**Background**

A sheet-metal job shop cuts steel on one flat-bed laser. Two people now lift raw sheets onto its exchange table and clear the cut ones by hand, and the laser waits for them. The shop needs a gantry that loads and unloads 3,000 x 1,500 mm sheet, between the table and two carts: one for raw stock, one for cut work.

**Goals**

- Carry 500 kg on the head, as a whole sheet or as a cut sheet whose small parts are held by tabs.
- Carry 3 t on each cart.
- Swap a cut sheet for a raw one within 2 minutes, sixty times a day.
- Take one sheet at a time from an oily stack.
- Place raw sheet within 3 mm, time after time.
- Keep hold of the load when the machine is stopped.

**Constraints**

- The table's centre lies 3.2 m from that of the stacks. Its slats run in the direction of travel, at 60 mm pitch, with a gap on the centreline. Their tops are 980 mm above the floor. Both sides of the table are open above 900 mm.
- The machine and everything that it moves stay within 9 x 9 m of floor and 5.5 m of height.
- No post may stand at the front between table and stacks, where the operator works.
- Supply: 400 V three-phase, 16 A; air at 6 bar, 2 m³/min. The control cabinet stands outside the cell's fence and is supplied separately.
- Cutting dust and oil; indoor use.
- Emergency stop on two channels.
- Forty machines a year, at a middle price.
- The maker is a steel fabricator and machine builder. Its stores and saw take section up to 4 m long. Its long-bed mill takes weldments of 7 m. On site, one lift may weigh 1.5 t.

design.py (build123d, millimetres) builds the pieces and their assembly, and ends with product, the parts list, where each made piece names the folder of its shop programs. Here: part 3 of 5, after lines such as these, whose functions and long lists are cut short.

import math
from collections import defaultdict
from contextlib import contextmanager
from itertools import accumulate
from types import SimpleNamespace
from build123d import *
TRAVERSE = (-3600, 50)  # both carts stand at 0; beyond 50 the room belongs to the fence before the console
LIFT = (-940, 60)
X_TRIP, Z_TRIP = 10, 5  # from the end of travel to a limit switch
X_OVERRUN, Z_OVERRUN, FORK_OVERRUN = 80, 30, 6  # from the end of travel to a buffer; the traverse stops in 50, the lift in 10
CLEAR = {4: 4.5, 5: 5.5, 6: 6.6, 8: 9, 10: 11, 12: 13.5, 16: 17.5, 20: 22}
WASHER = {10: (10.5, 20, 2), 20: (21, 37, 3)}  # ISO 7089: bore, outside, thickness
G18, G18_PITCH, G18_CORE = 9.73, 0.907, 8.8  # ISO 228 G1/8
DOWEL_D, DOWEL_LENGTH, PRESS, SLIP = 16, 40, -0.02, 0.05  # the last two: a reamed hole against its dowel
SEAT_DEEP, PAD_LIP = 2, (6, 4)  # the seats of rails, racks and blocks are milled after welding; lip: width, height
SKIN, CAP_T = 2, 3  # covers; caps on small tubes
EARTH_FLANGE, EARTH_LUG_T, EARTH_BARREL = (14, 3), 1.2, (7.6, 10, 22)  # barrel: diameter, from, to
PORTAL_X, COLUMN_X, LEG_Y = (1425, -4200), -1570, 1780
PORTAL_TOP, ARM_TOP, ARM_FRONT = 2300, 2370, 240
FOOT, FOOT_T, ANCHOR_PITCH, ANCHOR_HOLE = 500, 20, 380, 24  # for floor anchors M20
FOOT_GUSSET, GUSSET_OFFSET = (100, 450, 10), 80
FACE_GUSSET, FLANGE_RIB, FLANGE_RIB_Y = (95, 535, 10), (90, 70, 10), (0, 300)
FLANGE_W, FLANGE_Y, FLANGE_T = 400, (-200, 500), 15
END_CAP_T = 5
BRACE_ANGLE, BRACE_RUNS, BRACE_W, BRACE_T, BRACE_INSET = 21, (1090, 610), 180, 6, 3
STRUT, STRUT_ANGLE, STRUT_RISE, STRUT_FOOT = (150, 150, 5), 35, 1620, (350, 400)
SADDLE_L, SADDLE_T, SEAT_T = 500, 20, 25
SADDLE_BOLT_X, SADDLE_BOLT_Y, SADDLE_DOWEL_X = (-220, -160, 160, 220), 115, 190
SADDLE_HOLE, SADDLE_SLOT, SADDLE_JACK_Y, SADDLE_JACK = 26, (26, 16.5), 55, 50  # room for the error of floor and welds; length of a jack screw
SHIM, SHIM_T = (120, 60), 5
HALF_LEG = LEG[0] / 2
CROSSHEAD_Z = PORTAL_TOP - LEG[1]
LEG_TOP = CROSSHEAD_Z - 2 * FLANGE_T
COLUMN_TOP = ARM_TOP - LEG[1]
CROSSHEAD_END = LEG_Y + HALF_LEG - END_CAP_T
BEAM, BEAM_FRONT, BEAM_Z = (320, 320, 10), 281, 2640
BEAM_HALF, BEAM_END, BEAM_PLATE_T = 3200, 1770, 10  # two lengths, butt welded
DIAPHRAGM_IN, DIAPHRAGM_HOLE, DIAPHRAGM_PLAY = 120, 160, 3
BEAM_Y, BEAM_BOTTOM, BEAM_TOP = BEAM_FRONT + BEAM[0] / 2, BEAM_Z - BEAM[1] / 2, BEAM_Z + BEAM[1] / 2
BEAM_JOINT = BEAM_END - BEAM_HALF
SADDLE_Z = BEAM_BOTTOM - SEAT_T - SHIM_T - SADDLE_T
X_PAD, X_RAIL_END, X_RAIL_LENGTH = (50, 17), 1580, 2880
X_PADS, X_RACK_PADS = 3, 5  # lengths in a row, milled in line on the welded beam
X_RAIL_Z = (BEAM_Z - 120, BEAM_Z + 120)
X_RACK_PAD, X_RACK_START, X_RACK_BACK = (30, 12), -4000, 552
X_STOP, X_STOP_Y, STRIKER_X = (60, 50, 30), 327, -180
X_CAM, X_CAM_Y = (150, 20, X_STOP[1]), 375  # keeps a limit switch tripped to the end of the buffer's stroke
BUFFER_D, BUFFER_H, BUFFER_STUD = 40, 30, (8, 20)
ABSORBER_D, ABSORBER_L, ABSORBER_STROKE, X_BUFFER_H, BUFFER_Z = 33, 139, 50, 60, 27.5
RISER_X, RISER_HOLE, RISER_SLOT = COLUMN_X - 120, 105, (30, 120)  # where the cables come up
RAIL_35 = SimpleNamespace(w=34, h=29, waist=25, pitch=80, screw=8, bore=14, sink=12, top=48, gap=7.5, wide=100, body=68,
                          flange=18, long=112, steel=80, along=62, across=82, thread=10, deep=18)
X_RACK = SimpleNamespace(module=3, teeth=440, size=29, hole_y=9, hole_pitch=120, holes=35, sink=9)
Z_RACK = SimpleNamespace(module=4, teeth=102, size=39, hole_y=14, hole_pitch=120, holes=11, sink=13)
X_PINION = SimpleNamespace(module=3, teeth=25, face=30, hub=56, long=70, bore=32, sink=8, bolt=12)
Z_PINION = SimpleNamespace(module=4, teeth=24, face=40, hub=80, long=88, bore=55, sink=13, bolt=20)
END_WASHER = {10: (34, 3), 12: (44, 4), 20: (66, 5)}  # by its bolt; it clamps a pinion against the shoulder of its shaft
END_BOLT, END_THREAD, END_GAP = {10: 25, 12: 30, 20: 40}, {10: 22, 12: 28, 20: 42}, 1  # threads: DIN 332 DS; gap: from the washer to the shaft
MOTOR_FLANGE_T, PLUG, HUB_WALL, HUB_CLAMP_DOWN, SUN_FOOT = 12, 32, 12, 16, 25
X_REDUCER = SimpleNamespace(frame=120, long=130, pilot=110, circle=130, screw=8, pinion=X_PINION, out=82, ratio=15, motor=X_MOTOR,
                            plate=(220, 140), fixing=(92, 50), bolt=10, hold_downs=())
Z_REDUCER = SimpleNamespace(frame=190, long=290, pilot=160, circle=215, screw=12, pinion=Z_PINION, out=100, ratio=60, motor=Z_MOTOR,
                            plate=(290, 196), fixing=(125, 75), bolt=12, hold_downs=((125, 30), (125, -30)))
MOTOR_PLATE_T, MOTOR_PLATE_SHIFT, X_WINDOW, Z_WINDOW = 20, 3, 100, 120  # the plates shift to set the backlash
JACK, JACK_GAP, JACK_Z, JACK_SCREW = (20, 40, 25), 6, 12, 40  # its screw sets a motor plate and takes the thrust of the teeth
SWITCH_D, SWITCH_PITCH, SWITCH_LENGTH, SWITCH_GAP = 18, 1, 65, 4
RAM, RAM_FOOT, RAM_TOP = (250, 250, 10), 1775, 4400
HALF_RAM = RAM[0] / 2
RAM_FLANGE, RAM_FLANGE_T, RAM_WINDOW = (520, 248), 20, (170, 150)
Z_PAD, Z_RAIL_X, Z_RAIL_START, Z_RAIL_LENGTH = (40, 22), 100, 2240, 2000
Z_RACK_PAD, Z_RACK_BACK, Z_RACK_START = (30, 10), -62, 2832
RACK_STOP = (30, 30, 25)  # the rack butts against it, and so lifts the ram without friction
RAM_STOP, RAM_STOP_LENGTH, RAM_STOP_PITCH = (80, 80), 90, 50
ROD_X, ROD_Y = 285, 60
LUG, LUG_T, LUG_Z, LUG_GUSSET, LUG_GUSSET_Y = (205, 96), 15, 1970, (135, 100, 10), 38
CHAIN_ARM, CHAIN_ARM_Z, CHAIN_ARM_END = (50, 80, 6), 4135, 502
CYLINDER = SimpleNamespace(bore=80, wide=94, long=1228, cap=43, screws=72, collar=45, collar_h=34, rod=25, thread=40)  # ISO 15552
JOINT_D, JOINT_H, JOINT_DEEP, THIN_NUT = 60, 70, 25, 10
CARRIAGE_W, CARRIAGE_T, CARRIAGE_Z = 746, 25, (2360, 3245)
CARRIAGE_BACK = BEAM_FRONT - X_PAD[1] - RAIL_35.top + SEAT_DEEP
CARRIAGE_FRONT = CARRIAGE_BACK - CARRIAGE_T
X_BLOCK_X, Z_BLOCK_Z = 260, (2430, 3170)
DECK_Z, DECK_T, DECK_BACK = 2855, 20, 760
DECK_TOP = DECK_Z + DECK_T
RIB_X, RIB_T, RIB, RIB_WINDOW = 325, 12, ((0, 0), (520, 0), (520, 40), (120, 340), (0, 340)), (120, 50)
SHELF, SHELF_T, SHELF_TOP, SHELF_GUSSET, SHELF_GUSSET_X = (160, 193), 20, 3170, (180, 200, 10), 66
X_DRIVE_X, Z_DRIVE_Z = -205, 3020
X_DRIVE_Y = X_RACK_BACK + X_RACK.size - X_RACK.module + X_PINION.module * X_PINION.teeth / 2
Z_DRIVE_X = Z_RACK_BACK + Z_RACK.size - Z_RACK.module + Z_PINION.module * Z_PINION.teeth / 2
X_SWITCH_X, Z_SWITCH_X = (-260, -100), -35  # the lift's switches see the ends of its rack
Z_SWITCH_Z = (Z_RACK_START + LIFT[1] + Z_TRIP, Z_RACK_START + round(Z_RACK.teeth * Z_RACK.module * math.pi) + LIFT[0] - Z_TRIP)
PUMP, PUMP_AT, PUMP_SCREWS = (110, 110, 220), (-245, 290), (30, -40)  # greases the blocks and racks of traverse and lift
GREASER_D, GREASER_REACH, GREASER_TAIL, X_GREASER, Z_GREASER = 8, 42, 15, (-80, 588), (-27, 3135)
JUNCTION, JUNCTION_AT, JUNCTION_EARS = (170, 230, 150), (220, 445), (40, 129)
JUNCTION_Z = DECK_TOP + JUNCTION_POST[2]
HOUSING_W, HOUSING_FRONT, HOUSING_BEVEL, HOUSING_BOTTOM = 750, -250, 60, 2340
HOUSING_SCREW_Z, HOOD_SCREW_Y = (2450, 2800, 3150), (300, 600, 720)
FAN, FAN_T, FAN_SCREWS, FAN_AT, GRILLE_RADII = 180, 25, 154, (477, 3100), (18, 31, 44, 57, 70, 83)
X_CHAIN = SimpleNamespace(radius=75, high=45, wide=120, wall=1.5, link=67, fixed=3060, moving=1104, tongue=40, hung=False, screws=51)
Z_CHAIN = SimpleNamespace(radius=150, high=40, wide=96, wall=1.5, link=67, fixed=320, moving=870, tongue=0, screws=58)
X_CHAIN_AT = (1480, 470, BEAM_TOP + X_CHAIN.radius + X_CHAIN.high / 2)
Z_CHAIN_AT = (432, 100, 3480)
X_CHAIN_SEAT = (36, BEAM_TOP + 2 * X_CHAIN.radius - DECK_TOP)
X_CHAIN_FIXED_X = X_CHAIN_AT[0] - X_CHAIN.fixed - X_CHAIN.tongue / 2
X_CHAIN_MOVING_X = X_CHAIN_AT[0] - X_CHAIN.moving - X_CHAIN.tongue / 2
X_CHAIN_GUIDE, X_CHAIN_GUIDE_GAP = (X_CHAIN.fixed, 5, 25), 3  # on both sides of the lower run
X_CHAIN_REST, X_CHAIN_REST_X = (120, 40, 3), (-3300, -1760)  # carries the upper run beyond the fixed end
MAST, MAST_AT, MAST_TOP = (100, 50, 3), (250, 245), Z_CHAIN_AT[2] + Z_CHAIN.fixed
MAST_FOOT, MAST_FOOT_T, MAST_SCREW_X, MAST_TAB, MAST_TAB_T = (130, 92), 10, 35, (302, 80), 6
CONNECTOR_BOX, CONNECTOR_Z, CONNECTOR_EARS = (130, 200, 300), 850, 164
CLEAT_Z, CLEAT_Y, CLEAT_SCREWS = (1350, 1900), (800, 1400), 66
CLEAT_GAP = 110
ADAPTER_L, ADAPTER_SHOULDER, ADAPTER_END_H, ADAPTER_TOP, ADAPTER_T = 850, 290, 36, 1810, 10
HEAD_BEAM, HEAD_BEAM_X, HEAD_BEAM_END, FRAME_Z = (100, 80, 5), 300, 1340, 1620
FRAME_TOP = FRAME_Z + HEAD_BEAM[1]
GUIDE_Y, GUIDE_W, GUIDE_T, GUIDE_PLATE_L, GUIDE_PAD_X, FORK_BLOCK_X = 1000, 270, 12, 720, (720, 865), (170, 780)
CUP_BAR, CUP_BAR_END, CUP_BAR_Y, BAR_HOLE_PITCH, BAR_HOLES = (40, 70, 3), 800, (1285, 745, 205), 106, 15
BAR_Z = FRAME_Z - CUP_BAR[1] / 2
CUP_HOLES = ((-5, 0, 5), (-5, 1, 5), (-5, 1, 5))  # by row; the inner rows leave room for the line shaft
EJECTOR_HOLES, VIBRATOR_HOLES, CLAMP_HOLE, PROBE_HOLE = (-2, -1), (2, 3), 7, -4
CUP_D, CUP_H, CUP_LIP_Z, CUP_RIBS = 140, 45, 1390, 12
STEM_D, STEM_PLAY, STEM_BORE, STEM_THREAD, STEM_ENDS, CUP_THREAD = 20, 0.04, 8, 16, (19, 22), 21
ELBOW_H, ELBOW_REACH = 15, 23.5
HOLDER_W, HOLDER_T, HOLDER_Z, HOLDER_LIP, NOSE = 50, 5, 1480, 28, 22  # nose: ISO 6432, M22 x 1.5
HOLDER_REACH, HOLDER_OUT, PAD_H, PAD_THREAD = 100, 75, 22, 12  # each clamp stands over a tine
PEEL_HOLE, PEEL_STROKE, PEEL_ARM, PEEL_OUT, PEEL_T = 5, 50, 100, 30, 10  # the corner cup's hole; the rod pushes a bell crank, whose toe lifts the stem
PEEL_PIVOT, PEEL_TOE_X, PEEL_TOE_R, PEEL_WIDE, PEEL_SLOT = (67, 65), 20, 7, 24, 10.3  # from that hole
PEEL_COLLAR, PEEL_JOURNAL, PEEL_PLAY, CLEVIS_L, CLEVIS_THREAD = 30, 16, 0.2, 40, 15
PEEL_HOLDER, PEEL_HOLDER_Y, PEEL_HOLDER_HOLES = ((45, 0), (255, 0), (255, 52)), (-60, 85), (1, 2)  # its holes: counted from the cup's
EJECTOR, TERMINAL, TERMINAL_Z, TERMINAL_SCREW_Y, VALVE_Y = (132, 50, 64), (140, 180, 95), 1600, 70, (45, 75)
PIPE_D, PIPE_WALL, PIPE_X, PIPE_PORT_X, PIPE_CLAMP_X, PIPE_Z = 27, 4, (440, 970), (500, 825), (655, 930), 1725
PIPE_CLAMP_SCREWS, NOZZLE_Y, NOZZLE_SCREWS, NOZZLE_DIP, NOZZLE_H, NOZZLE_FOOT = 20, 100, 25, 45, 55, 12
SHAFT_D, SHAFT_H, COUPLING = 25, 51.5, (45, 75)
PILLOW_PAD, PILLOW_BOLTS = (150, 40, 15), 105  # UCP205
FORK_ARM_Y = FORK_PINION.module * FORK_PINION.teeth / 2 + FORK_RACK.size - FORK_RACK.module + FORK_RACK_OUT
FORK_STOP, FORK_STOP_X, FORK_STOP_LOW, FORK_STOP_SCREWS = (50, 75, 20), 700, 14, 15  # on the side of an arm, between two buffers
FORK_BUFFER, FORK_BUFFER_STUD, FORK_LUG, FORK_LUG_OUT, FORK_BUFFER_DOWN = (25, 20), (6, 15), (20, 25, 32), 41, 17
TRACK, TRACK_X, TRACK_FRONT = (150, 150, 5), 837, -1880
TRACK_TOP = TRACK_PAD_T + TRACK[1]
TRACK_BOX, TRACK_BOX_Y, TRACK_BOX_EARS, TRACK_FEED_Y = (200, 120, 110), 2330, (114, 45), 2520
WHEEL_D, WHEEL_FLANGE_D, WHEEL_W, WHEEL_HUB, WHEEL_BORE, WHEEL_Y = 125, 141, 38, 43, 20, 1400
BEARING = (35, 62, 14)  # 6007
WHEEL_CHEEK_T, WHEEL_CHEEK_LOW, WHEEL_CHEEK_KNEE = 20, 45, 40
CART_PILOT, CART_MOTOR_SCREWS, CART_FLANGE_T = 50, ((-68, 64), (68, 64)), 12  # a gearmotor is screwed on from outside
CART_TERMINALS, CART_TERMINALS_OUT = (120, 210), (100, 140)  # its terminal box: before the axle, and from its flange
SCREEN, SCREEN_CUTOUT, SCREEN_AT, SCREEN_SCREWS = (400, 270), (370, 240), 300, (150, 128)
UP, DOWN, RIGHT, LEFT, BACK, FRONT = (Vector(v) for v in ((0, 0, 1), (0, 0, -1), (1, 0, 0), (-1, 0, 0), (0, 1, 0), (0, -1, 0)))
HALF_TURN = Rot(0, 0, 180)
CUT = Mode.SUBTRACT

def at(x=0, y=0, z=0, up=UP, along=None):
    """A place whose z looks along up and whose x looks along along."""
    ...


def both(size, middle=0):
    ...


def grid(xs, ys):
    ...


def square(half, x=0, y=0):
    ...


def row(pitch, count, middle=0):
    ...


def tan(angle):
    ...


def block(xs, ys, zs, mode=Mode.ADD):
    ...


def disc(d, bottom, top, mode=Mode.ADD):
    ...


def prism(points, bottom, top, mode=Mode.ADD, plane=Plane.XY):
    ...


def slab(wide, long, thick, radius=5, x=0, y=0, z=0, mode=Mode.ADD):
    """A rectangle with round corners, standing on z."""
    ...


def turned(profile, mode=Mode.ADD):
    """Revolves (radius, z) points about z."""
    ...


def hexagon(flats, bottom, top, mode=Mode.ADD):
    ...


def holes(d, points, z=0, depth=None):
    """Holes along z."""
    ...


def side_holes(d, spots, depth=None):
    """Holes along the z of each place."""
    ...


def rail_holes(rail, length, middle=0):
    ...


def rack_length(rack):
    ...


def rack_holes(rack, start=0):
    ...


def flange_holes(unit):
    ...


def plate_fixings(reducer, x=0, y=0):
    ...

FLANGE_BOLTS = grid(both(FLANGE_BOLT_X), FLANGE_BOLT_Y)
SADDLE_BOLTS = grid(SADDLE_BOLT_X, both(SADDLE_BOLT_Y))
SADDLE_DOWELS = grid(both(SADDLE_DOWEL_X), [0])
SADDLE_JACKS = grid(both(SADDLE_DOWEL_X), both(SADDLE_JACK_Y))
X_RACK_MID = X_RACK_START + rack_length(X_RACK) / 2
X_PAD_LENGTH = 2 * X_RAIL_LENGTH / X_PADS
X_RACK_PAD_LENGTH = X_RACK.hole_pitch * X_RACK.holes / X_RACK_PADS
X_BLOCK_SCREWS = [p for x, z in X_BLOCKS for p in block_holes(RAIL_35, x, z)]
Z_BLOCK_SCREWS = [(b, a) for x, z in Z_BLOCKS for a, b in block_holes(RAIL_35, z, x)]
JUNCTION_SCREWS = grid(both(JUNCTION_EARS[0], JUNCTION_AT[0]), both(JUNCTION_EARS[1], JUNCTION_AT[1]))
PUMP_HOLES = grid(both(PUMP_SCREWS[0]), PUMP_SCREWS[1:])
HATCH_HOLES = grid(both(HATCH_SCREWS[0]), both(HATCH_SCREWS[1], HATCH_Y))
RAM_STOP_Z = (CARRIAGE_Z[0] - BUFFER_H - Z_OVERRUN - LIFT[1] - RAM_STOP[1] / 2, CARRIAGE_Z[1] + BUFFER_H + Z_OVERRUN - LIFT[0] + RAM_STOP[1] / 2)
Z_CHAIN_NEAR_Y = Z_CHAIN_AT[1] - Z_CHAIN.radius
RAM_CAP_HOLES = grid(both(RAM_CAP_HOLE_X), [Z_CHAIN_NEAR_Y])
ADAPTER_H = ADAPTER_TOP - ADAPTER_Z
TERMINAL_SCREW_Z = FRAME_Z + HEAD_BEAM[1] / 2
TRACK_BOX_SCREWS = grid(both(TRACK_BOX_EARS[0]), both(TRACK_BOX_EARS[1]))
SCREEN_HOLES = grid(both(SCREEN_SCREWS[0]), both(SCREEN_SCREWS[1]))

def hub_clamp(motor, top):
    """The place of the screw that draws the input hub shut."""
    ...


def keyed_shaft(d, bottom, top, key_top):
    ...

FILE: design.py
def make_coupling():  # slit, with two clamp screws at each end
    with BuildPart() as coupling:
        disc(COUPLING[0], *both(COUPLING[1] / 2))
        holes(SHAFT_D, [(0, 0)])
        block((0, COUPLING[0]), both(0.8), both(COUPLING[1]), CUT)
        side_holes(9, [at(17, -COUPLING[0] / 2, z, FRONT) for z in row(18, 4)], 16)
    return coupling.part


def make_pillow_housing():  # shaft along y
    with BuildPart() as housing:
        slab(140, 38, 15, 12)
        prism([(-39, 0), (39, 0), (34.5, SHAFT_H - PILLOW_PAD[2]), (-34.5, SHAFT_H - PILLOW_PAD[2])], -13.5, 13.5, plane=Plane.XZ)
        with Locations(at(0, 0, SHAFT_H - PILLOW_PAD[2], BACK)):
            disc(69, -13.5, 13.5)
            disc(33.8, -19, 19, CUT)
        holes(13, grid(both(PILLOW_BOLTS / 2), [0]))
    return housing.part


RING_SCREW = at(0, -SHAFT_D / 2 - 5, 16.7, FRONT)


def make_pillow_ring():
    with BuildPart() as ring:
        disc(33.7, -14.3, 19.8)
        holes(SHAFT_D, [(0, 0)])
        side_holes(4, [RING_SCREW], 8)
    return ring.part


def make_bearing_ring(outer):
    bore, outside, wide = BEARING
    with BuildPart() as ring:
        disc(outside if outer else WHEEL_HUB + 0.6, 0, wide)
        holes(WHEEL_HUB + 0.7 if outer else bore, [(0, 0)])
    return ring.part


def make_cart_gearbox(hand):  # flange on z = 0, motor toward -x if hand is 1
    half, (x, y) = WHEEL_CHEEK_LOW, CART_MOTOR_SCREWS[1]
    ear = [(half, 0), (x + 12, y - 14), (x + 12, y + 11)]
    with BuildPart() as case:
        slab(2 * half, 2 * half, 110, 12)
        prism([*ear, *[(-a, b) for a, b in reversed(ear)]], 0, CART_FLANGE_T)
        disc(CART_PILOT, -4, 0)
        with Locations(at(-half * hand, 0, 60, LEFT * hand)):
            disc(84, 0, 45)
            disc(108, 45, 205)
            disc(100, 205, 275)  # brake and fan cowl
        block(sorted(-a * hand for a in CART_TERMINALS), both(40), CART_TERMINALS_OUT)
        disc(80, 12, 95, CUT)
        disc(WHEEL_BORE + 0.05, -4, 12, CUT)
        holes(CLEAR[10], CART_MOTOR_SCREWS)
    return case.part


def make_cart_shaft():
    with BuildPart() as shaft:
        keyed_shaft(WHEEL_BORE, -70, 13, -7)
        disc(78, 12.1, 94.9)
    return shaft.part


# ---------------------------------------------------------------- bought: air and vacuum

ROD_END_Z = LUG_Z + LUG_T + THIN_NUT + JOINT_H - JOINT_DEEP
PISTON_Z = SHELF_TOP + CYLINDER.long - CYLINDER.cap - LIFT[1] - Z_OVERRUN - BUFFER_H - 22


def make_balance_barrel():  # mounting face on z = 0, rod down
    c = CYLINDER
    with BuildPart() as barrel:
        slab(c.wide - 3, c.wide - 3, c.long, 12)
        for z in (0, c.long - c.cap):
            slab(c.wide, c.wide, c.cap, 9, z=z)
        disc(c.collar, -c.collar_h, 0)
        with Locations(*[at(0, c.wide / 2, z, BACK) for z in (c.cap / 2, c.long - c.cap / 2)]):
            disc(20, 0, 20)  # push-in fitting below, silencer above
        disc(c.bore, c.cap, c.long - c.cap, CUT)
        disc(c.rod + 0.1, -c.collar_h, c.cap, CUT)
        holes(10, square(c.screws / 2), 0, 16)
    return barrel.part


def make_balance_rod():
    with BuildPart() as rod:
        disc(20, 0, CYLINDER.thread)
        disc(CYLINDER.rod, CYLINDER.thread, PISTON_Z - ROD_END_Z)
        disc(CYLINDER.bore - 0.2, PISTON_Z - ROD_END_Z, PISTON_Z - ROD_END_Z + 22)
    return rod.part


def make_floating_joint():
    with BuildPart() as joint:
        disc(20, -45, 0)
        hexagon(32, 0, 15)
        disc(JOINT_D, 15, JOINT_H - 8)
        chamfer(joint.edges().filter_by(GeomType.CIRCLE).filter_by(lambda e: e.radius > JOINT_D / 3), 4)
        hexagon(32, JOINT_H - 8, JOINT_H)
        disc(20, JOINT_H - JOINT_DEEP - 2, JOINT_H, CUT)
    return joint.part


def make_cup():  # lip on z = 0
    rim = CUP_D / 2
    with BuildPart() as cup:
        turned([(rim - 4, 0), (rim, 0), (rim, 3), (rim - 14, 16), (rim - 16, 26), (20, 30), (18, CUP_H), (STEM_THREAD / 2, CUP_H),
                (STEM_THREAD / 2, CUP_H - CUP_THREAD), (4, CUP_H - CUP_THREAD), (4, 10), (rim - 18, 10)])
        for k in range(CUP_RIBS):
            prism([(16, 24), (rim - 18, 24), (rim - 18, 33), (16, CUP_H - 3)], -2, 2, plane=Plane.XZ.rotated((0, 0, 360 * k / CUP_RIBS)))
    return cup.part


def make_bush(bore, outside, length, flange):  # its flange stands on z = 0
    with BuildPart() as bush:
        disc(outside, flange[1] - length, 0)
        disc(flange[0], 0, flange[1])
        holes(bore + 0.02, [(0, 0)])
    return bush.part


def make_elbow():  # mouth toward +y
    with BuildPart() as elbow:
        disc(G18, -6, 0)
        hexagon(13, 0, 5)
        disc(15, 5, ELBOW_H + 8)
        with Locations(at(0, 0, ELBOW_H, BACK)):
            disc(14, 0, ELBOW_REACH)
            disc(5.6, -2, ELBOW_REACH, CUT)
            disc(8, 10, ELBOW_REACH, CUT)
        disc(5.5, -6, ELBOW_H, CUT)
    return elbow.part


def make_ejector():  # its back on y = 0
    long, deep, high = EJECTOR
    with BuildPart() as unit:
        block(both(long / 2), (0, deep), both(high / 2))
        with Locations(*[(x, deep, z) for x, z in grid(row(40, 3), row(19, 3))]):
            Box(32, 16, 15)  # a suction valve, a blow-off valve and a vacuum sensor for each cup
        side_holes(10, [at(x, 0, 0, FRONT) for x in both(BAR_HOLE_PITCH / 2)], 15)
    return unit.part


def make_terminal():  # its back on x = 0
    deep, long, high = TERMINAL
    with BuildPart() as unit:
        block((0, deep), both(long / 2), (0, high))
        with Locations(*[(deep / 2, y, 0) for apart in VALVE_Y for y in both(apart)]):
            Box(deep - 30, 22, 30)  # solenoid valves
        side_holes(8, [at(0, y, TERMINAL_SCREW_Z - TERMINAL_Z, LEFT) for y in both(TERMINAL_SCREW_Y)], 14)
    return unit.part


PEEL_HOLDER_X, PEEL_CLEVIS_X = PEEL_HOLDER[1][0], PEEL_PIVOT[0] + PEEL_STROKE / 2
CLAMP_REACH, PEEL_REACH = 50, PEEL_HOLDER_X - PEEL_CLEVIS_X - CLEVIS_L + CLEVIS_THREAD


def round_ports(stroke):
    return 10, stroke + 45


def make_round_barrel(stroke):  # ISO 6432: shoulder on z = 0, nose down, ports on -x
    with BuildPart() as barrel:
        disc(27, 0, stroke + 55)
        for z in round_ports(stroke):
            disc(30, z - 10, z + 10)
            with Locations(at(0, 0, z, LEFT)):
                disc(11, 10, 30)
        disc(NOSE, -22, 0)
        disc(25, 15, stroke + 35.2, CUT)
        disc(10.1, -22, 15, CUT)
    return barrel.part


def make_round_rod(stroke, reach):
    with BuildPart() as rod:
        disc(10, -reach, stroke + 16)
        disc(24.8, stroke + 15.1, stroke + 35.1)
    return rod.part


def make_clevis():  # ISO 8140, with its pin along y; the rod comes from +z
    with BuildPart() as clevis:
        block(both(10), both(10), (-12, 25))
        disc(18, 25, CLEVIS_L)
        block(both(10), both(PEEL_T / 2 + 0.5), (-12, 20), CUT)
        disc(10, CLEVIS_L - CLEVIS_THREAD - 2, CLEVIS_L, CUT)
        with Locations(at(up=BACK)):
            disc(10, -13, 13)
    return clevis.part


def make_clamp_pad():
    with BuildPart() as pad:
        disc(32, 0, PAD_H)
        fillet(pad.edges().group_by(Axis.Z)[0], 4)
        disc(10, PAD_H - PAD_THREAD - 2, PAD_H, CUT)
    return pad.part


def make_probe():  # face on z = 0; it rides on a sprung stem like a cup, and so lies on the sheet
    with BuildPart() as probe:
        disc(42, 0, CUP_H)
        disc(STEM_THREAD, CUP_H - CUP_THREAD, CUP_H, CUT)
    return probe.part


def make_vibrator():  # its back on z = 0
    with BuildPart() as unit:
        slab(BAR_HOLE_PITCH + 26, 40, 16)
        disc(62, 0, 45)
        holes(10, grid(both(BAR_HOLE_PITCH / 2), [0]), 0, 15)
    return unit.part


def make_nozzle():  # stands on the stripper's beam; it blows toward -x, under the lifted sheet
    with BuildPart() as nozzle:
        slab(26, 2 * NOZZLE_SCREWS + 16, NOZZLE_FOOT, 4)
        disc(16, 0, NOZZLE_H)
        with Locations(at(0, 0, NOZZLE_H - 15, LEFT + DOWN * tan(NOZZLE_DIP), BACK)):
            disc(10, 0, 35)
            disc(3, 0, 35, CUT)
        disc(4, NOZZLE_H - 18, NOZZLE_H, CUT)
        holes(CLEAR[6], grid([0], both(NOZZLE_SCREWS)))
    return nozzle.part


def make_grease_pump():
    with BuildPart() as pump:
        slab(*PUMP, 6)
        disc(90, PUMP[2], PUMP[2] + 70)  # reservoir
        holes(8, PUMP_HOLES, 0, 12)
    return pump.part


def make_greaser():  # its hexagon stands on z = 0, its mouth lies beside the teeth of a rack
    with BuildPart() as nozzle:
        disc(GREASER_D, -GREASER_REACH, GREASER_TAIL)
        hexagon(14, 0, 5)
        holes(2.5, [(0, 0)])
    return nozzle.part


def make_pipe_clamp():  # DIN 3015, both halves
    high = 2 * (PIPE_Z - FRAME_TOP)
    with BuildPart() as clamp:
        slab(30, 2 * PIPE_CLAMP_SCREWS + 16, high, 4)
        side_holes(PIPE_D, [at(z=high / 2, up=RIGHT)])
        block(both(20), both(40), both(0.5, high / 2), CUT)
        with Locations(*[(0, y, high / 2) for y in both(PIPE_CLAMP_SCREWS)]):
            Cylinder(4.5, 2)
        holes(CLEAR[6], grid([0], both(PIPE_CLAMP_SCREWS)))
    return clamp.part

# ---------------------------------------------------------------- bought: electrics

def make_carrier(chain):
    """A closed energy chain: its bend about z, both runs toward -x, the fixed one on -y."""
    def band(high, wide, mode):
        with BuildSketch(Plane.XY.offset(-wide / 2)) as side:
            Circle(chain.radius + high / 2)
            Circle(chain.radius - high / 2, mode=CUT)
            split(bisect_by=Plane.YZ)
            for y, length in ((-chain.radius, chain.fixed), (chain.radius, chain.moving)):
                with Locations((-length / 2, y)):
                    Rectangle(length, high)
        extrude(side.sketch, wide, dir=UP, mode=mode)

    with BuildPart() as seam:
        Box(5, chain.high + 2, chain.wide + 2)
        Box(5, chain.high - chain.wall, chain.wide - chain.wall, mode=CUT)
    links = round(math.pi * chain.radius / chain.link)
    with BuildPart() as carrier:
        band(chain.high, chain.wide, Mode.ADD)
        with Locations(*[Pos(-x, y) for y, run in ((-chain.radius, chain.fixed), (chain.radius, chain.moving)) for x in range(chain.link, round(run) - 30, chain.link)],
                       *[Rot(0, 0, -180 * k / links) * Pos(0, chain.radius) for k in range(links + 1)]):
            add(seam.part, mode=CUT)
        band(chain.high - 2 * chain.wall, chain.wide - 2 * chain.wall, CUT)
        if chain.tongue:
            upper = chain.radius + (chain.high / 2 - chain.wall if chain.hung else -chain.high / 2)
            for y, run in ((-chain.radius - chain.high / 2, chain.fixed), (upper, chain.moving)):
                block((-run - chain.tongue + 2, -run), (y, y + chain.wall), both(chain.wide / 2))
                side_holes(CLEAR[6], [at(-run - chain.tongue / 2, y, z, BACK) for z in both(chain.screws)], 2 * chain.wall)
        else:
            for x, y in Z_CHAIN_ANCHORS:
                block(both(15, x), sorted((y, y - math.copysign(chain.wall, y))), both(chain.screws + 10))
                side_holes(CLEAR[6], [at(x, y, z, BACK) for z in both(chain.screws)], 2 * chain.wall)
    return carrier.part


Z_CHAIN_ANCHORS = ((MAST_TAB[1] / 2 - Z_CHAIN.fixed, -Z_CHAIN.radius - Z_CHAIN.high / 2), (Z_CHAIN_AT[2] - CHAIN_ARM_Z, Z_CHAIN.radius + Z_CHAIN.high / 2))


def make_switch(reach):  # its lock nut on z = 0, its face reach below
    with BuildPart() as switch:
        disc(SWITCH_D, -reach, SWITCH_LENGTH - reach)
        hexagon(24, 0, 4)
    return switch.part


def enclosure(size, ears, screw):
    """A terminal box standing on z = 0, with its lid's seam and its fixing ears."""
    with BuildPart() as box:
        slab(size[0], size[1], size[2], 8)
        slab(size[0] - 6, size[1] - 6, size[2] - 6, 5, z=3, mode=CUT)
        with Locations((0, 0, size[2] - 20)):
            Box(size[0] + 2, size[1] + 2, 1.5, mode=CUT)
        slab(size[0] - 2, size[1] - 2, 1.5, 7, z=size[2] - 20.75)
        slab(size[0] - 6, size[1] - 6, 1.5, 5, z=size[2] - 20.75, mode=CUT)
        for x, y in ears:
            slab(30, 30, 3, 5, x - math.copysign(2, x), y)
        holes(CLEAR[screw], ears, 0, 3)
    return box.part


def make_junction_box():
    return enclosure(JUNCTION, grid(both(JUNCTION_EARS[0]), both(JUNCTION_EARS[1])), 6)


def make_connector_box():
    return enclosure(CONNECTOR_BOX[::-1], grid(both(CONNECTOR_EARS), both(CLEAT_SCREWS)), 6)


def make_track_box():
    return enclosure(TRACK_BOX, TRACK_BOX_SCREWS, 6)


def make_cleat():  # bridges the cables, which run along x
    with BuildPart() as cleat:
        slab(25, 2 * CLEAT_SCREWS + 20, 35, 4)
        block(both(20), both(CLEAT_GAP / 2), (13, 27), CUT)
        holes(CLEAR[6], grid([0], both(CLEAT_SCREWS)))
    return cleat.part


def make_bushing(hole, wall):  # its flange stands on z = 0
    rim = hole / 2
    with BuildPart() as bushing:
        turned([(rim - 1.6, 3), (rim + 5, 3), (rim + 5, 0), (rim - 0.1, 0), (rim - 0.1, -wall), (rim + 0.5, -wall), (rim - 0.8, -wall - 5), (rim - 1.6, -wall - 5)])
    return bushing.part


def make_earth_stud():
    with BuildPart() as stud:
        disc(EARTH_FLANGE[0], 0, EARTH_FLANGE[1])
        disc(6, 0, EARTH_FLANGE[1] + 10)
    return stud.part


def make_earth_lug():  # its barrel toward +x
    barrel, near, far = EARTH_BARREL
    with BuildPart() as lug:
        disc(12, 0, EARTH_LUG_T)
        block((0, near + 2), both(3), (0, EARTH_LUG_T))
        with Locations(at(z=barrel / 2 - 0.2, up=RIGHT)):
            disc(barrel, near, far)
            disc(5.2, near + 3, far, CUT)
        holes(6.4, [(0, 0)])
    return lug.part


def make_fan():
    with BuildPart() as fan:
        slab(FAN, FAN, FAN_T)
        holes(FAN - 5, [(0, 0)])
        disc(45, 1, FAN_T - 1)
        with PolarLocations(FAN / 4 + 4, 7):
            with Locations((0, 0, FAN_T / 2)):
                Box(FAN / 2 - 12, 24, 1.5, rotation=(40, 0, 0))
        holes(CLEAR[4], square(FAN_SCREWS / 2))
    return fan.part


def make_screen():  # panel face on z = 0
    with BuildPart() as screen:
        slab(*SCREEN, 10, 8)
        holes(4, SCREEN_HOLES, 0, 8)
        slab(SCREEN_CUTOUT[0] - 1, SCREEN_CUTOUT[1] - 1, 45, 3, z=-45)
    return screen.part


def make_button(head, high):  # panel face on z = 0
    with BuildPart() as button:
        disc(22, -45, 0)
        disc(29, 0, 6)
        disc(20, 6, high - 8)
        disc(head, high - 9, high)
        fillet(button.edges().group_by(Axis.Z)[-1], 3)
    return button.part


def make_socket():  # panel face on z = 0
    with BuildPart() as socket:
        disc(32, -22, 0)
        hexagon(38, 0, 6)
        disc(34, 6, 28)
        disc(26, 12, 28, CUT)
    return socket.part


# ---------------------------------------------------------------- where each copy goes, in the order of assembly

places = defaultdict(list)
bodies = defaultdict(list, frame=[])
joins, mounted, springs, joints, loops, couples, followers, drives, cables = [], [], [], [], [], [], [], [], []
order = []
bench = SimpleNamespace(steps=order, body="frame", groups=0)


def point(place, *local):
    return [round(v, 3) for v in (place * Pos(*local)).position]


def way_of(place, local):
    return [round(v, 4) + 0 for v in ((place * Pos(local)).position - place.position).normalized()]


def copy(piece, place, body=None):
    places[piece].append(place)
    name = f"{piece}-{len(places[piece])}"
    bodies[body or bench.body].append(name)
    return name


def way_in(side):
    """A direction, or a list of moves from the piece's place outward."""
    if isinstance(side, list) and not isinstance(side[0], (int, float)):
        return {"path": [[round(v, 3) for v in move] for move in side]}
    return {"from": [round(v, 4) for v in side]}


def moves(place, *steps):
    return [Vector(way_of(place, way)) * length for way, length in steps]


def put(piece, *spots, way=UP, path=None, body=None, **held):
    """Puts copies in. They come from way, in the piece's own axes; held names a join and the copies that it joins them to."""
    names, by_way = [], defaultdict(list)
    for spot in spots:
        names.append(copy(piece, spot, body))
        by_way[tuple(way_of(spot, way))].append(names[-1])
    bench.steps.extend({"put": some, **way_in(path or side)} for side, some in by_way.items())
    joins.extend([name, other, kind] for kind, others in held.items() for other in others for name in names)
    return names


def put_unit(side, *parts):
    """The parts of one bought unit, as (piece, place, body), go in together."""
    names = [copy(*part) for part in parts]
    bench.steps.append({"put": names, **way_in(side)})
    return names


@contextmanager
def group(name, side, body=None):
    """What is put in here is built aside, and then comes in as one from side."""
    bench.groups += 1
    name, outer, carrier = f"{name} {bench.groups}", bench.steps, bench.body
    bench.steps, bench.body = [], body or carrier
    yield
    outer += [{"group": name, "steps": bench.steps}, {"put": [f"@{name}"], **way_in(side)}]
    bench.steps, bench.body = outer, carrier


def screws(piece, place, points, z=0, up=UP, **how):
    return put(piece, *[place * at(x, y, z, up) for x, y in points], **how)


def wall_screw(piece, section, *spots, across=False):
    """Goes through a tube and clamps its far wall; the spots lie on the tube's axis."""
    size, length = section[0 if across else 1], int(piece.rpartition("x")[2])
    for spot in spots:
        put(piece, spot * Pos(0, 0, section[2] - size / 2), path=moves(spot, (UP, size + max(25, length + 5))))


def rib(x, y, z, out, rise):
    """The place of a gusset whose square corner is at x, y, z."""
    return at(x, y, z, out.cross(rise), out)


def lying(x, y, z):
    """The place of a tube that runs along y."""
    return at(x, y, z, UP, BACK)


def standing(x, y):
    """The place of an upright tube, its width along y."""
    return at(x, y, 0, RIGHT, UP)


def caps(piece, place, ends, tube_copy):
    """Welds a cap on each end of a tube; ends are (x, way out)."""
    put(piece, *[place * at(x, up=RIGHT * out) for x, out in ends], weld=tube_copy)


def two_ends(half):
    return ((-half, -1), (half, 1))


def hinge(name, on, place, axis=UP):
    joints.append({"name": name, "type": "hinge", "on": on, "moves": name, "at": point(place), "axis": way_of(place, axis)})


def slide(name, on, moves, where, axis, span, **more):
    joints.append({"name": name, "type": "slide", "on": on, "moves": moves, "at": list(where), "axis": list(axis), "range": list(span), **more})


def turn_per_mm(gear):
    return 360 / (math.pi * gear.module * gear.teeth)


def meshing(rack_place, rack, gear, along, z):
    """The place of a pinion that stands in mesh, along so far from the rack's start."""
    return rack_place * Pos(along, rack.size - rack.module + gear.module * gear.teeth / 2, z) * Rot(0, 0, -90 - along * turn_per_mm(gear))


def foot(place, upright):
    plate = put("Foot plate", place)
    mounted.extend(plate)
    post = put(upright, place * standing(0, 0), way=RIGHT, weld=plate)
    put("Foot gusset", *[place * Rot(0, 0, a) * rib(x, HALF_LEG, FOOT_T, BACK, UP) for a, x in grid(range(0, 360, 90), both(GUSSET_OFFSET))],
        way=RIGHT + BACK, weld=plate + post)
    return post


def saddle(x, post, under):
    stub = put(post, standing(x, BEAM_Y), way=RIGHT, weld=under)
    return put("Saddle plate", Pos(x, BEAM_Y, SADDLE_Z), weld=stub)


def fit_earth(stud):
    put("Earth lug", stud * Pos(0, 0, EARTH_FLANGE[1]))
    put("Nut M6", stud * Pos(0, 0, EARTH_FLANGE[1] + EARTH_LUG_T))


COLUMN_EARTH = at(COLUMN_X - HALF_LEG, LEG_Y + 35, 560, LEFT, UP)
TRACK_FACE = at(-TRACK_X - TRACK[0] / 2, TRACK_BOX_Y, TRACK_TOP - TRACK[1] / 2, LEFT)
TRACK_EARTH = TRACK_FACE * Pos(-TRACK_BOX[0] - 10, -25)
DECK_EARTH = at(JUNCTION_AT[0], JUNCTION_AT[1] + 200, DECK_TOP, UP, FRONT)

ADAPTER_SLOPE = math.degrees(math.atan2(ADAPTER_H - ADAPTER_END_H, ADAPTER_L / 2 - ADAPTER_SHOULDER))
HEAD_EARTH = Pos(ADAPTER_SHOULDER, 0, ADAPTER_TOP) * Rot(0, ADAPTER_SLOPE, 0) * Pos(20, 0)  # the bare point at which the head's earthing is tested


def fit_supports():
    for x in PORTAL_X:
        corners = [Pos(x, -LEG_Y), Pos(x, LEG_Y) * HALF_TURN]
        for corner in corners:
            with group("leg", UP):
                leg = foot(corner, "Leg")
                cap = put("Portal flange", corner * Pos(0, 0, LEG_TOP), weld=leg)
                put("Knee gusset", *[corner * rib(dx, HALF_LEG, LEG_TOP, BACK, DOWN) for dx in both(GUSSET_OFFSET)], way=RIGHT + BACK, weld=leg + cap)
                put("Face gusset", corner * rib(0, -HALF_LEG, LEG_TOP, FRONT, DOWN), way=RIGHT + BACK, weld=leg + cap)
        with group("crosshead", UP):
            crosshead = put("Crosshead", place := lying(x, 0, PORTAL_TOP - HALF_LEG))
            caps("Crosshead cap", place, two_ends(CROSSHEAD_END), crosshead)
            for corner in corners:
                flange = put("Portal flange", corner * Pos(0, 0, LEG_TOP + FLANGE_T), way=DOWN, weld=crosshead)
                put("Flange rib", *[corner * rib(s * HALF_LEG, y, CROSSHEAD_Z, RIGHT * s, UP) for s, y in grid((-1, 1), FLANGE_RIB_Y)],
                    way=RIGHT + BACK, weld=crosshead + flange)
            plate = saddle(x, "Portal post", crosshead)
            put("Saddle gusset", *[rib(x + s * HALF_LEG, BEAM_Y, SADDLE_Z, RIGHT * s, DOWN) for s in (-1, 1)], way=RIGHT + BACK, weld=crosshead + plate)
        for corner in corners:
            screws("Bolt M20x55", corner, FLANGE_BOLTS, CROSSHEAD_Z)
            screws("Nut M20", corner, FLANGE_BOLTS, LEG_TOP, DOWN)
    base, heel = Pos(COLUMN_X, LEG_Y), Pos(COLUMN_X, LEG_Y + HALF_LEG + STRUT_RISE * tan(STRUT_ANGLE))
    with group("column", UP):
        column = foot(base, "Column")
        arm = put("Column arm", place := lying(COLUMN_X, 0, ARM_TOP - HALF_LEG), weld=column)
        caps("Crosshead cap", place, ((ARM_FRONT, -1), (CROSSHEAD_END, 1)), arm)
        knee = LEG_Y - HALF_LEG
        with group("brace", FRONT + DOWN):
            sides = put("Brace side", rib(COLUMN_X - (BRACE_W - BRACE_T) / 2, knee, COLUMN_TOP, FRONT, DOWN))
            strips = []
            for piece, run, lift in (("Brace bottom", BRACE_RUNS[0], BRACE_INSET), ("Brace top", BRACE_RUNS[1], -BRACE_INSET - BRACE_T)):
                slope = Pos(COLUMN_X, knee - run / 2, COLUMN_TOP - run / 2 * tan(BRACE_ANGLE)) * Rot(-BRACE_ANGLE, 0, 0)
                strips += put(piece, slope * lying(0, 10, lift), way=FRONT, weld=sides)
            sides += put("Brace side", rib(COLUMN_X + (BRACE_W - BRACE_T) / 2, knee, COLUMN_TOP, FRONT, DOWN), way=UP, weld=strips)
        joins.extend([side, other, "weld"] for side in sides for other in column + arm)
        strut = put("Strut", heel * Pos(0, 0, FOOT_T) * Rot(STRUT_ANGLE, 0, 0) * standing(0, 0), way=FRONT, weld=column)
        mounted.extend(put("Strut foot", heel, way=DOWN, weld=strut))
        saddle(COLUMN_X, "Column post", arm)
        put("Earth stud", COLUMN_EARTH, weld=column)


X_RACK_PLACE = Pos(X_RACK_START, X_RACK_BACK, BEAM_TOP + X_RACK_PAD[1])
X_STOP_AT = [STRIKER_X + end + s * (X_STOP[2] + X_BUFFER_H + X_OVERRUN) for end, s in zip(TRAVERSE, (-1, 1))]
X_CAM_AT = [switch + end + s * (X_TRIP + X_CAM[0] / 2) for switch, end, s in zip(X_SWITCH_X, TRAVERSE, (-1, 1))]


def fit_saddle_screws(x):
    """The beam is levelled on the jack screws, shimmed, and then bolted down."""
    base = Pos(x, BEAM_Y)
    for jack in SADDLE_JACKS:
        with group("jack screw", DOWN):
            screws("Bolt M16x50", base, [jack], SADDLE_Z + SADDLE_T + SHIM_T - SADDLE_JACK, DOWN)
            screws("Nut M16", base, [jack], SADDLE_Z, DOWN, path=[UP * SADDLE_JACK])
    for half, dx in grid((Pos(), HALF_TURN), both(SADDLE_DOWEL_X)):
        put("Shim pack", base * half * Pos(dx, SADDLE_BOLT_Y, SADDLE_Z + SADDLE_T), way=BACK)
    screws("Washer M20", base, SADDLE_BOLTS, SADDLE_Z, DOWN)
    screws("Bolt M20x50", base, SADDLE_BOLTS, SADDLE_Z - WASHER[20][2], DOWN)


def fit_beam():
    with group("beam", UP):
        joint, halves = Pos(BEAM_JOINT, BEAM_Y, BEAM_Z), []
        for piece, out in (("Beam left", -1), ("Beam right", 1)):
            with group("beam length", RIGHT * out):
                half = put(piece, joint)
                corner = joint * Pos(0, -DIAPHRAGM_PLAY / 2, -DIAPHRAGM_PLAY / 2)  # pushed against two walls
                put("Diaphragm", corner * at(out * DIAPHRAGM_IN, up=LEFT * out), corner * at(out * (BEAM_HALF - DIAPHRAGM_IN), up=RIGHT * out), weld=half)
                caps("Beam cap", joint, [(out * BEAM_HALF, out)], half)
            halves += half
        joins.append([*halves, "weld"])

        def beside(x, length):
            return [half for half, near in zip(halves, (x - length / 2 < BEAM_JOINT, x + length / 2 > BEAM_JOINT)) if near]

        for x in row(X_PAD_LENGTH, X_PADS, X_RAIL_END - X_RAIL_LENGTH):
            put("Traverse pad", *[at(x, BEAM_FRONT, z, FRONT) for z in X_RAIL_Z], weld=beside(x, X_PAD_LENGTH))
        for x in row(X_RACK_PAD_LENGTH, X_RACK_PADS, X_RACK_MID):
            put("Traverse rack pad", Pos(x, X_RACK_BACK + X_RACK.hole_y, BEAM_TOP), weld=beside(x, X_RACK_PAD_LENGTH))
        for x, cam, half in zip(X_STOP_AT, X_CAM_AT, halves):
            put("Traverse stop", rib(x, X_STOP_Y, BEAM_TOP, BACK, UP), way=BACK, weld=[half])
            put("Switch cam", Pos(cam, X_CAM_Y, BEAM_TOP), weld=[half])
        guide_ys = both((X_CHAIN.wide + X_CHAIN_GUIDE[1]) / 2 + X_CHAIN_GUIDE_GAP, X_CHAIN_AT[1])
        put("Carrier guide", *[Pos(X_CHAIN_AT[0] - X_CHAIN_GUIDE[0] / 2, y, BEAM_TOP) for y in guide_ys], weld=halves)
        put("Carrier rest", Pos(0, X_CHAIN_AT[1], BEAM_TOP + X_CHAIN_REST[1] / 2), weld=halves[:1])
        seats = [put("Beam seat", Pos(x, BEAM_Y, BEAM_BOTTOM - SEAT_T), way=DOWN, weld=beside(x, SADDLE_L)) for x in (*PORTAL_X, COLUMN_X)]
        for x, seat, dowel in zip(PORTAL_X, seats, reversed(SADDLE_DOWELS)):
            screws("Dowel", Pos(x, BEAM_Y), [dowel], BEAM_BOTTOM - SEAT_T + DOWEL_LENGTH / 2, DOWN, press=seat)
    for x in (*PORTAL_X, COLUMN_X):
        fit_saddle_screws(x)
    for z, k in grid(X_RAIL_Z, (1.5, 0.5)):
        put("Traverse rail", place := at(X_RAIL_END - k * X_RAIL_LENGTH, BEAM_FRONT - X_PAD[1], z, FRONT))
        screws("Screw M8x30", place, grid(rail_holes(RAIL_35, X_RAIL_LENGTH), [0]), RAIL_35.h - RAIL_35.sink)
    put("Traverse rack", X_RACK_PLACE)
    screws("Screw M8x30", X_RACK_PLACE, grid(rack_holes(X_RACK), [X_RACK.hole_y]), X_RACK.size - X_RACK.sink)
    put("Beam bushing", Pos(RISER_X, X_CHAIN_AT[1], BEAM_TOP), snap=halves[:1])
    put("Traverse buffer", *[at(x + s * X_STOP[2] / 2, X_STOP_Y, BEAM_TOP + BUFFER_Z, RIGHT * s) for x, s in zip(X_STOP_AT, (1, -1))])
    for x in both(X_BLOCK_X):
        put("Traverse block", *[at(x, BEAM_FRONT - X_PAD[1], z, FRONT, LEFT * math.copysign(1, x)) for z in X_RAIL_Z], way=LEFT * math.copysign(1, x), body="carriage")


def fit_motor(axis, motor, place, rotor_body, hub, plug_turn=0):
    """A servo motor on its gearbox; returns its stator and its rotor."""
    clamp_screw, place = place * hub_clamp(motor, 0), place * Rot(0, 0, plug_turn)
    stator, rotor, *_ = put_unit(way_of(place, UP), (f"{axis} stator", place), (f"{axis} rotor", place, rotor_body), (f"{axis} encoder", place), (f"{axis} brake", place))
    joins.append([rotor, hub, "clamp"])
    screws({6: "Screw M6x20", 8: "Screw M8x25", 12: "Screw M12x30"}[motor.screw], place, flange_holes(motor), MOTOR_FLANGE_T)
    put("Screw M6x16", clamp_screw, body=rotor_body, path=moves(clamp_screw, (UP, motor.frame)))
    hinge(rotor_body, bench.body, place)
    return [stator, rotor]


def fit_pinion(piece, gear, place, body):
    """The key drives it; a bolt in the shaft's end clamps it against the shoulder."""
    wheel = put(piece, place, way=DOWN, body=body)
    put(f"End washer M{gear.bolt}", seat := place * at(z=gear.sink, up=DOWN), body=body)
    put(f"Bolt M{gear.bolt}x{END_BOLT[gear.bolt]}", seat * Pos(0, 0, END_WASHER[gear.bolt][1]), body=body)
    return wheel[0]


def fit_drive(axis, reducer, plate, jack, pinion_place, plug_turn, rack, sign):
    """Motor plate, reducer, pinion and motor of the traverse or the lift; returns the motor's stator and rotor."""
    name, gear = axis.lower(), reducer.pinion
    face = plate * Pos(0, 0, MOTOR_PLATE_T)
    with group(f"{name} drive", way_of(plate, UP)):
        put(f"{axis} motor plate", plate)
        _, output, hub = put_unit(way_of(plate, UP), (f"{axis} reducer", face), (f"{axis} reducer output", pinion_place * Pos(0, 0, reducer.out), f"{name} pinion"),
                                  (f"{axis} reducer input", face, f"{name} rotor"))
        screws({8: "Screw M8x25", 12: "Screw M12x30"}[reducer.screw], plate, flange_holes(reducer), reducer.screw + 1, DOWN)
        wheel = fit_pinion(f"{axis} pinion", gear, pinion_place, f"{name} pinion")
    with group("jack screw", way_of(jack, RIGHT)):
        put("Screw M10x40", jack * at(JACK_SCREW - JACK[0] / 2 - JACK_GAP, 0, JACK_Z, RIGHT))
        put("Nut M10", jack * at(JACK[0] / 2, 0, JACK_Z, RIGHT), path=moves(jack, (LEFT, JACK_SCREW + 10)))
    screws({10: "Screw M10x35", 12: "Screw M12x40"}[reducer.bolt], plate, plate_fixings(reducer), MOTOR_PLATE_T)
    hinge(f"{name} pinion", "carriage", pinion_place)
    couples.append({"follows": f"{name} pinion", "drive": name, "ratio": sign * turn_per_mm(gear), "between": [wheel, rack]})
    couples.append({"follows": f"{name} rotor", "drive": f"{name} pinion", "ratio": reducer.ratio, "between": [hub, output], "unit": True})
    return fit_motor(axis, reducer.motor, face * Pos(0, 0, reducer.long), f"{name} rotor", hub, plug_turn)


RAM_AXES = at(up=BACK, along=UP)
Z_RACK_PLACE = RAM_AXES * Pos(Z_RACK_START, Z_RACK_BACK, HALF_RAM + Z_RACK_PAD[1])
PLATE_AXES = at(0, CARRIAGE_BACK, 0, FRONT)
Z_PLATE, X_PLATE = at(Z_DRIVE_X, CARRIAGE_BACK - SEAT_DEEP, Z_DRIVE_Z, BACK), Pos(X_DRIVE_X, X_DRIVE_Y, DECK_TOP)
Z_JACK = Z_PLATE * Pos((Z_REDUCER.plate[0] + JACK[0]) / 2 + JACK_GAP, 0, SEAT_DEEP)
X_JACK = X_PLATE * Rot(0, 0, 90) * Pos((X_REDUCER.plate[1] + JACK[0]) / 2 + JACK_GAP, 0)


def fit_ram():
    with group("ram weldment", UP):
        ram = put("Ram", RAM_AXES)
        put("Ram flange", Pos(0, 0, RAM_FOOT - RAM_FLANGE_T), way=DOWN, weld=ram)
        cap = put("Ram cap", Pos(0, 0, RAM_TOP), weld=ram)
        put("Lift pad", *[RAM_AXES * Pos(Z_RAIL_START + Z_RAIL_LENGTH / 2, x, HALF_RAM) * Rot(0, 0, 180 * (x < 0)) for x in both(Z_RAIL_X)], weld=ram)
        put("Lift rack pad", pad := Z_RACK_PLACE * Pos(rack_length(Z_RACK) / 2, Z_RACK.hole_y, -Z_RACK_PAD[1]), weld=ram)
        put("Rack stop", pad * Pos((round(rack_length(Z_RACK)) + RACK_STOP[0]) / 2, 0), weld=ram)
        for side in (1, -1):
            lug = put("Rod lug", at(side * ROD_X, ROD_Y, LUG_Z, UP, RIGHT * side), way=RIGHT, weld=ram)
            put("Lug gusset", *[rib(side * HALF_RAM, y, LUG_Z, RIGHT * side, DOWN) for y in both(LUG_GUSSET_Y, ROD_Y)], way=RIGHT, weld=ram + lug)
        arm = put("Carrier arm", place := Pos(0, Z_CHAIN_NEAR_Y - (Z_CHAIN.high + CHAIN_ARM[0]) / 2, CHAIN_ARM_Z), way=RIGHT, weld=ram)
        caps("Carrier arm cap", place, [(CHAIN_ARM_END, 1)], arm)
    screws("Ram bushing", Pos(), RAM_CAP_HOLES, RAM_TOP + END_CAP_T, snap=cap)
    for x in both(Z_RAIL_X):
        put("Lift rail", place := RAM_AXES * Pos(Z_RAIL_START + Z_RAIL_LENGTH / 2, x, HALF_RAM + Z_PAD[1]))
        screws("Screw M8x30", place, grid(rail_holes(RAIL_35, Z_RAIL_LENGTH), [0]), RAIL_35.h - RAIL_35.sink)
    put("Lift rack", Z_RACK_PLACE)
    screws("Screw M8x35", Z_RACK_PLACE, grid(rack_holes(Z_RACK), [Z_RACK.hole_y]), Z_RACK.size - Z_RACK.sink)
    for z, turn, way in zip(Z_BLOCK_Z, (Pos(), HALF_TURN), (RIGHT, LEFT)):
        put("Lift block", *[RAM_AXES * Pos(z, x, HALF_RAM + Z_PAD[1]) * turn for x in both(Z_RAIL_X)], way=way, body="carriage")
    for z in RAM_STOP_Z:
        put("Ram stop", place := RAM_AXES * Pos(z, 0, HALF_RAM))
        screws("Screw M10x100", place, square(RAM_STOP_PITCH / 2), RAM_STOP_LENGTH)


def fit_carriage():
    with group("carriage", FRONT, "carriage"):
        with group("carriage weldment", UP):
            plate = put("Carriage plate", PLATE_AXES)
            deck = put("Carriage deck", Pos(0, 0, DECK_Z), way=BACK, weld=plate)
            put("Carriage rib", *[rib(x, CARRIAGE_BACK, DECK_TOP, BACK, UP) for x in both(RIB_X)], way=RIGHT + BACK, weld=plate + deck)
            put("Striker", rib(STRIKER_X, X_STOP_Y, DECK_Z, BACK, DOWN), way=BACK, weld=deck)
            put("Jack block", Z_JACK, weld=plate)
            put("Jack block", X_JACK, weld=deck)
            put("Earth stud", DECK_EARTH, weld=deck)
            put("Carrier seat", lying(X_CHAIN_MOVING_X, X_CHAIN_AT[1], DECK_TOP), weld=deck)
            screws("Junction post", Pos(), JUNCTION_SCREWS, DECK_TOP, weld=deck)
            for x in both(ROD_X):
                shelf = put("Cylinder shelf", Pos(x, ROD_Y, SHELF_TOP - SHELF_T), way=FRONT, weld=plate)
                put("Shelf gusset", *[rib(gx, CARRIAGE_FRONT, SHELF_TOP - SHELF_T, FRONT, DOWN) for gx in both(SHELF_GUSSET_X, x)], way=RIGHT + BACK, weld=plate + shelf)
        fit_earth(DECK_EARTH)
        put("Buffer", *[at(0, CARRIAGE_BACK - CARRIAGE_T / 2, z, up) for z, up in zip(CARRIAGE_Z, (DOWN, UP))])
        with group("ram", FRONT, "ram"):
            fit_ram()
        screws("Screw M10x40", PLATE_AXES, Z_BLOCK_SCREWS, 0, DOWN)
        put("Grease pump", pump := Pos(*PUMP_AT, DECK_TOP))
        screws("Screw M8x30", pump, PUMP_HOLES, -DECK_T, DOWN)
        put("Grease nozzle", PLATE_AXES * at(*Z_GREASER, 0, DOWN))
        screws("Lift switch", PLATE_AXES, grid([Z_SWITCH_X], Z_SWITCH_Z), 0, DOWN)
        screws("Traverse switch", Pos(), grid(X_SWITCH_X, [X_CAM_Y]), DECK_TOP)
        lift = fit_drive("Lift", Z_REDUCER, Z_PLATE, Z_JACK,
                         meshing(Z_RACK_PLACE, Z_RACK, Z_PINION, Z_DRIVE_Z - Z_RACK_START, 1), 180, "Lift rack-1", 1)
    bench.body = "carriage"
    screws("Screw M10x40", PLATE_AXES, X_BLOCK_SCREWS, CARRIAGE_T)
    put("Grease nozzle", Pos(*X_GREASER, DECK_TOP))
    traverse = fit_drive("Traverse", X_REDUCER, X_PLATE, X_JACK,
                         meshing(X_RACK_PLACE, X_RACK, X_PINION, X_DRIVE_X - X_RACK_START, 1), 180, "Traverse rack-1", -1)
    for x in both(ROD_X):
        base = Pos(x, ROD_Y)
        with group("floating joint", UP, "ram"):
            put("Floating joint", base * Pos(0, 0, LUG_Z + LUG_T + THIN_NUT))
            put("Thin nut M20", base * at(z=LUG_Z + LUG_T + THIN_NUT, up=DOWN))
        put("Thin nut M20", base * at(z=LUG_Z, up=DOWN), body="ram")
        with group("balance cylinder", UP):
            put_unit(UP, ("Balance barrel", base * Pos(0, 0, SHELF_TOP)), ("Balance rod", base * Pos(0, 0, ROD_END_Z), "ram"))
            put("Thin nut M20", base * Pos(0, 0, ROD_END_Z + JOINT_DEEP), body="ram", path=[DOWN * (CYLINDER.thread + 10)])
        screws("Screw M10x35", base, square(CYLINDER.screws / 2), SHELF_TOP - SHELF_T, DOWN)
    slide("traverse", "frame", "carriage", (0, BEAM_FRONT - X_PAD[1], BEAM_Z), RIGHT, TRAVERSE)
    slide("lift", "carriage", "ram", (0, CARRIAGE_FRONT, sum(Z_BLOCK_Z) / 2), UP, LIFT)
    # 7.2 N m x 15 x 0.94 on a radius of 37.5; 14.3 N m x 60 x 0.94 on a radius of 48; both at 2000 rpm.
    # The drives limit the peaks to what the reducers bear. The balance cylinders take 5.4 kN off the lift, which its rating doesn't count on.
    drives.append({"joint": "traverse", "by": traverse, "rated": 2700, "peak": 6500, "speed": 500, "brake": True})
    drives.append({"joint": "lift", "by": lift, "rated": 16800, "peak": 27000, "speed": 167, "brake": True})


def fit_covers():
    bench.body = "carriage"
    put("Junction box", Pos(*JUNCTION_AT, JUNCTION_Z))
    screws("Screw M6x16", Pos(), JUNCTION_SCREWS, JUNCTION_Z + 3)
    put("Traverse carrier", at(*X_CHAIN_AT, FRONT), way=RIGHT)
    screws("Screw M6x12", Pos(), grid([X_CHAIN_FIXED_X], both(X_CHAIN.screws, X_CHAIN_AT[1])), BEAM_TOP + X_CHAIN.wall, body="frame")
    screws("Screw M6x12", Pos(), grid([X_CHAIN_MOVING_X], both(X_CHAIN.screws, X_CHAIN_AT[1])), DECK_TOP + X_CHAIN_SEAT[1] + X_CHAIN.wall)
    with group("mast", UP):
        base = put("Mast foot", Pos(*MAST_AT, CARRIAGE_Z[1]))
        mast = put("Mast", at(*MAST_AT, 0, BACK, UP), way=RIGHT, weld=base)
        put("Mast tab", tab := at(MAST_AT[0], MAST_AT[1] + MAST[1] / 2, MAST_TOP - MAST_TAB[1] / 2, BACK), weld=mast)
    screws("Screw M10x25", Pos(), grid(both(MAST_SCREW_X, MAST_AT[0]), [CARRIAGE_BACK - CARRIAGE_T / 2]), CARRIAGE_Z[1] + MAST_FOOT_T)
    put("Lift carrier", at(*Z_CHAIN_AT, LEFT, DOWN), way=DOWN)
    screws("Screw M6x10", tab, grid(both(Z_CHAIN.screws, Z_CHAIN_AT[0] - MAST_AT[0]), [0]), -Z_CHAIN.wall, DOWN)
    screws("Screw M6x10", at(0, Z_CHAIN_NEAR_Y - Z_CHAIN.high / 2, 0, FRONT), grid(both(Z_CHAIN.screws, Z_CHAIN_AT[0]), [CHAIN_ARM_Z]), -Z_CHAIN.wall, DOWN, body="ram")
    left, right = at(-HOUSING_W / 2, up=RIGHT), at(CARRIAGE_W / 2, up=RIGHT)
    with group("hood", [UP * 420, BACK * 700]):
        roof = put("Hood roof", lying(0, 0, 0))
        put("Hood left", left, way=DOWN, weld=roof)
        put("Hood right", right, weld=roof)
        screws("Weld nut M5", Pos(), HATCH_HOLES, CARRIAGE_Z[1] - SKIN, DOWN, weld=roof)
        put("Fan", right * Pos(*FAN_AT, -FAN_T), way=DOWN)
        screws("Screw M4x35", right, square(FAN_SCREWS / 2, *FAN_AT), SKIN)
        screws("Nut M4", right, square(FAN_SCREWS / 2, *FAN_AT), -FAN_T, DOWN)
    with group("housing", FRONT):
        front = put("Housing front", at(z=CARRIAGE_Z[1], up=BACK))
        put("Housing floor", Pos(0, 0, HOUSING_BOTTOM), way=DOWN, weld=front)
        put("Housing lid", Pos(0, 0, CARRIAGE_Z[1] - SKIN), weld=front)
        put("Housing lid corner", Pos(0, 0, CARRIAGE_Z[1] - SKIN), weld=front)
    cover_screws = [*grid(HOOD_SCREW_Y, [DECK_Z + DECK_T / 2]), *grid([CARRIAGE_BACK - CARRIAGE_T / 2], HOUSING_SCREW_Z)]
    screws("Button screw M6x12", left, cover_screws, 0, DOWN)
    screws("Button screw M6x12", right, cover_screws, SKIN)
    put("Hood hatch", Pos(0, 0, CARRIAGE_Z[1]))
    screws("Button screw M5x10", Pos(), HATCH_HOLES, CARRIAGE_Z[1] + SKIN)
    bench.body = "frame"


HALVES = (Pos(), HALF_TURN)  # the head is the same after half a turn about the ram
FORK_NAMES = ("fork right", "fork left")
STRIPPER_NAMES = ("stripper right", "stripper left")
FORK_ARM_AT = [y - FORK_ARM_Y for y in both(GUIDE_Y)]
FORK_BUFFER_REACH = FORK_STOP[0] / 2 + FORK_OVERRUN + FORK_BUFFER[1] + FORK_LUG[0] / 2

ROWS = [(half, half * Pos(0, -y, BAR_Z), cups) for half in HALVES for y, cups in zip(CUP_BAR_Y, CUP_HOLES)]  # -y is the side of the cups
BAR_FACE = CUP_BAR[0] / 2
CLAMPS = [half * Pos(s * CLAMP_HOLE * BAR_HOLE_PITCH, -CUP_BAR_Y[1] - BAR_FACE, BAR_Z) for half in HALVES for s in (-1, 1)]
PROBE = Pos(PROBE_HOLE * BAR_HOLE_PITCH, -CUP_BAR_Y[1] - BAR_FACE, BAR_Z)
VIBRATOR = at(sum(VIBRATOR_HOLES) / 2 * BAR_HOLE_PITCH, -CUP_BAR_Y[1] - BAR_FACE, BAR_Z, FRONT)
PEEL, PEEL_CUP = Pos(PEEL_HOLE * BAR_HOLE_PITCH, -CUP_BAR_Y[0] - BAR_FACE, BAR_Z), (0, PEEL_HOLE)
PEEL_NOSE = PEEL * at(PEEL_HOLDER_X, -PEEL_OUT, PEEL_PIVOT[1] - PEEL_ARM, RIGHT, DOWN)
EJECTOR_X = sum(EJECTOR_HOLES) / 2 * BAR_HOLE_PITCH
TERMINAL_X = -HEAD_BEAM_X + HEAD_BEAM[0] / 2
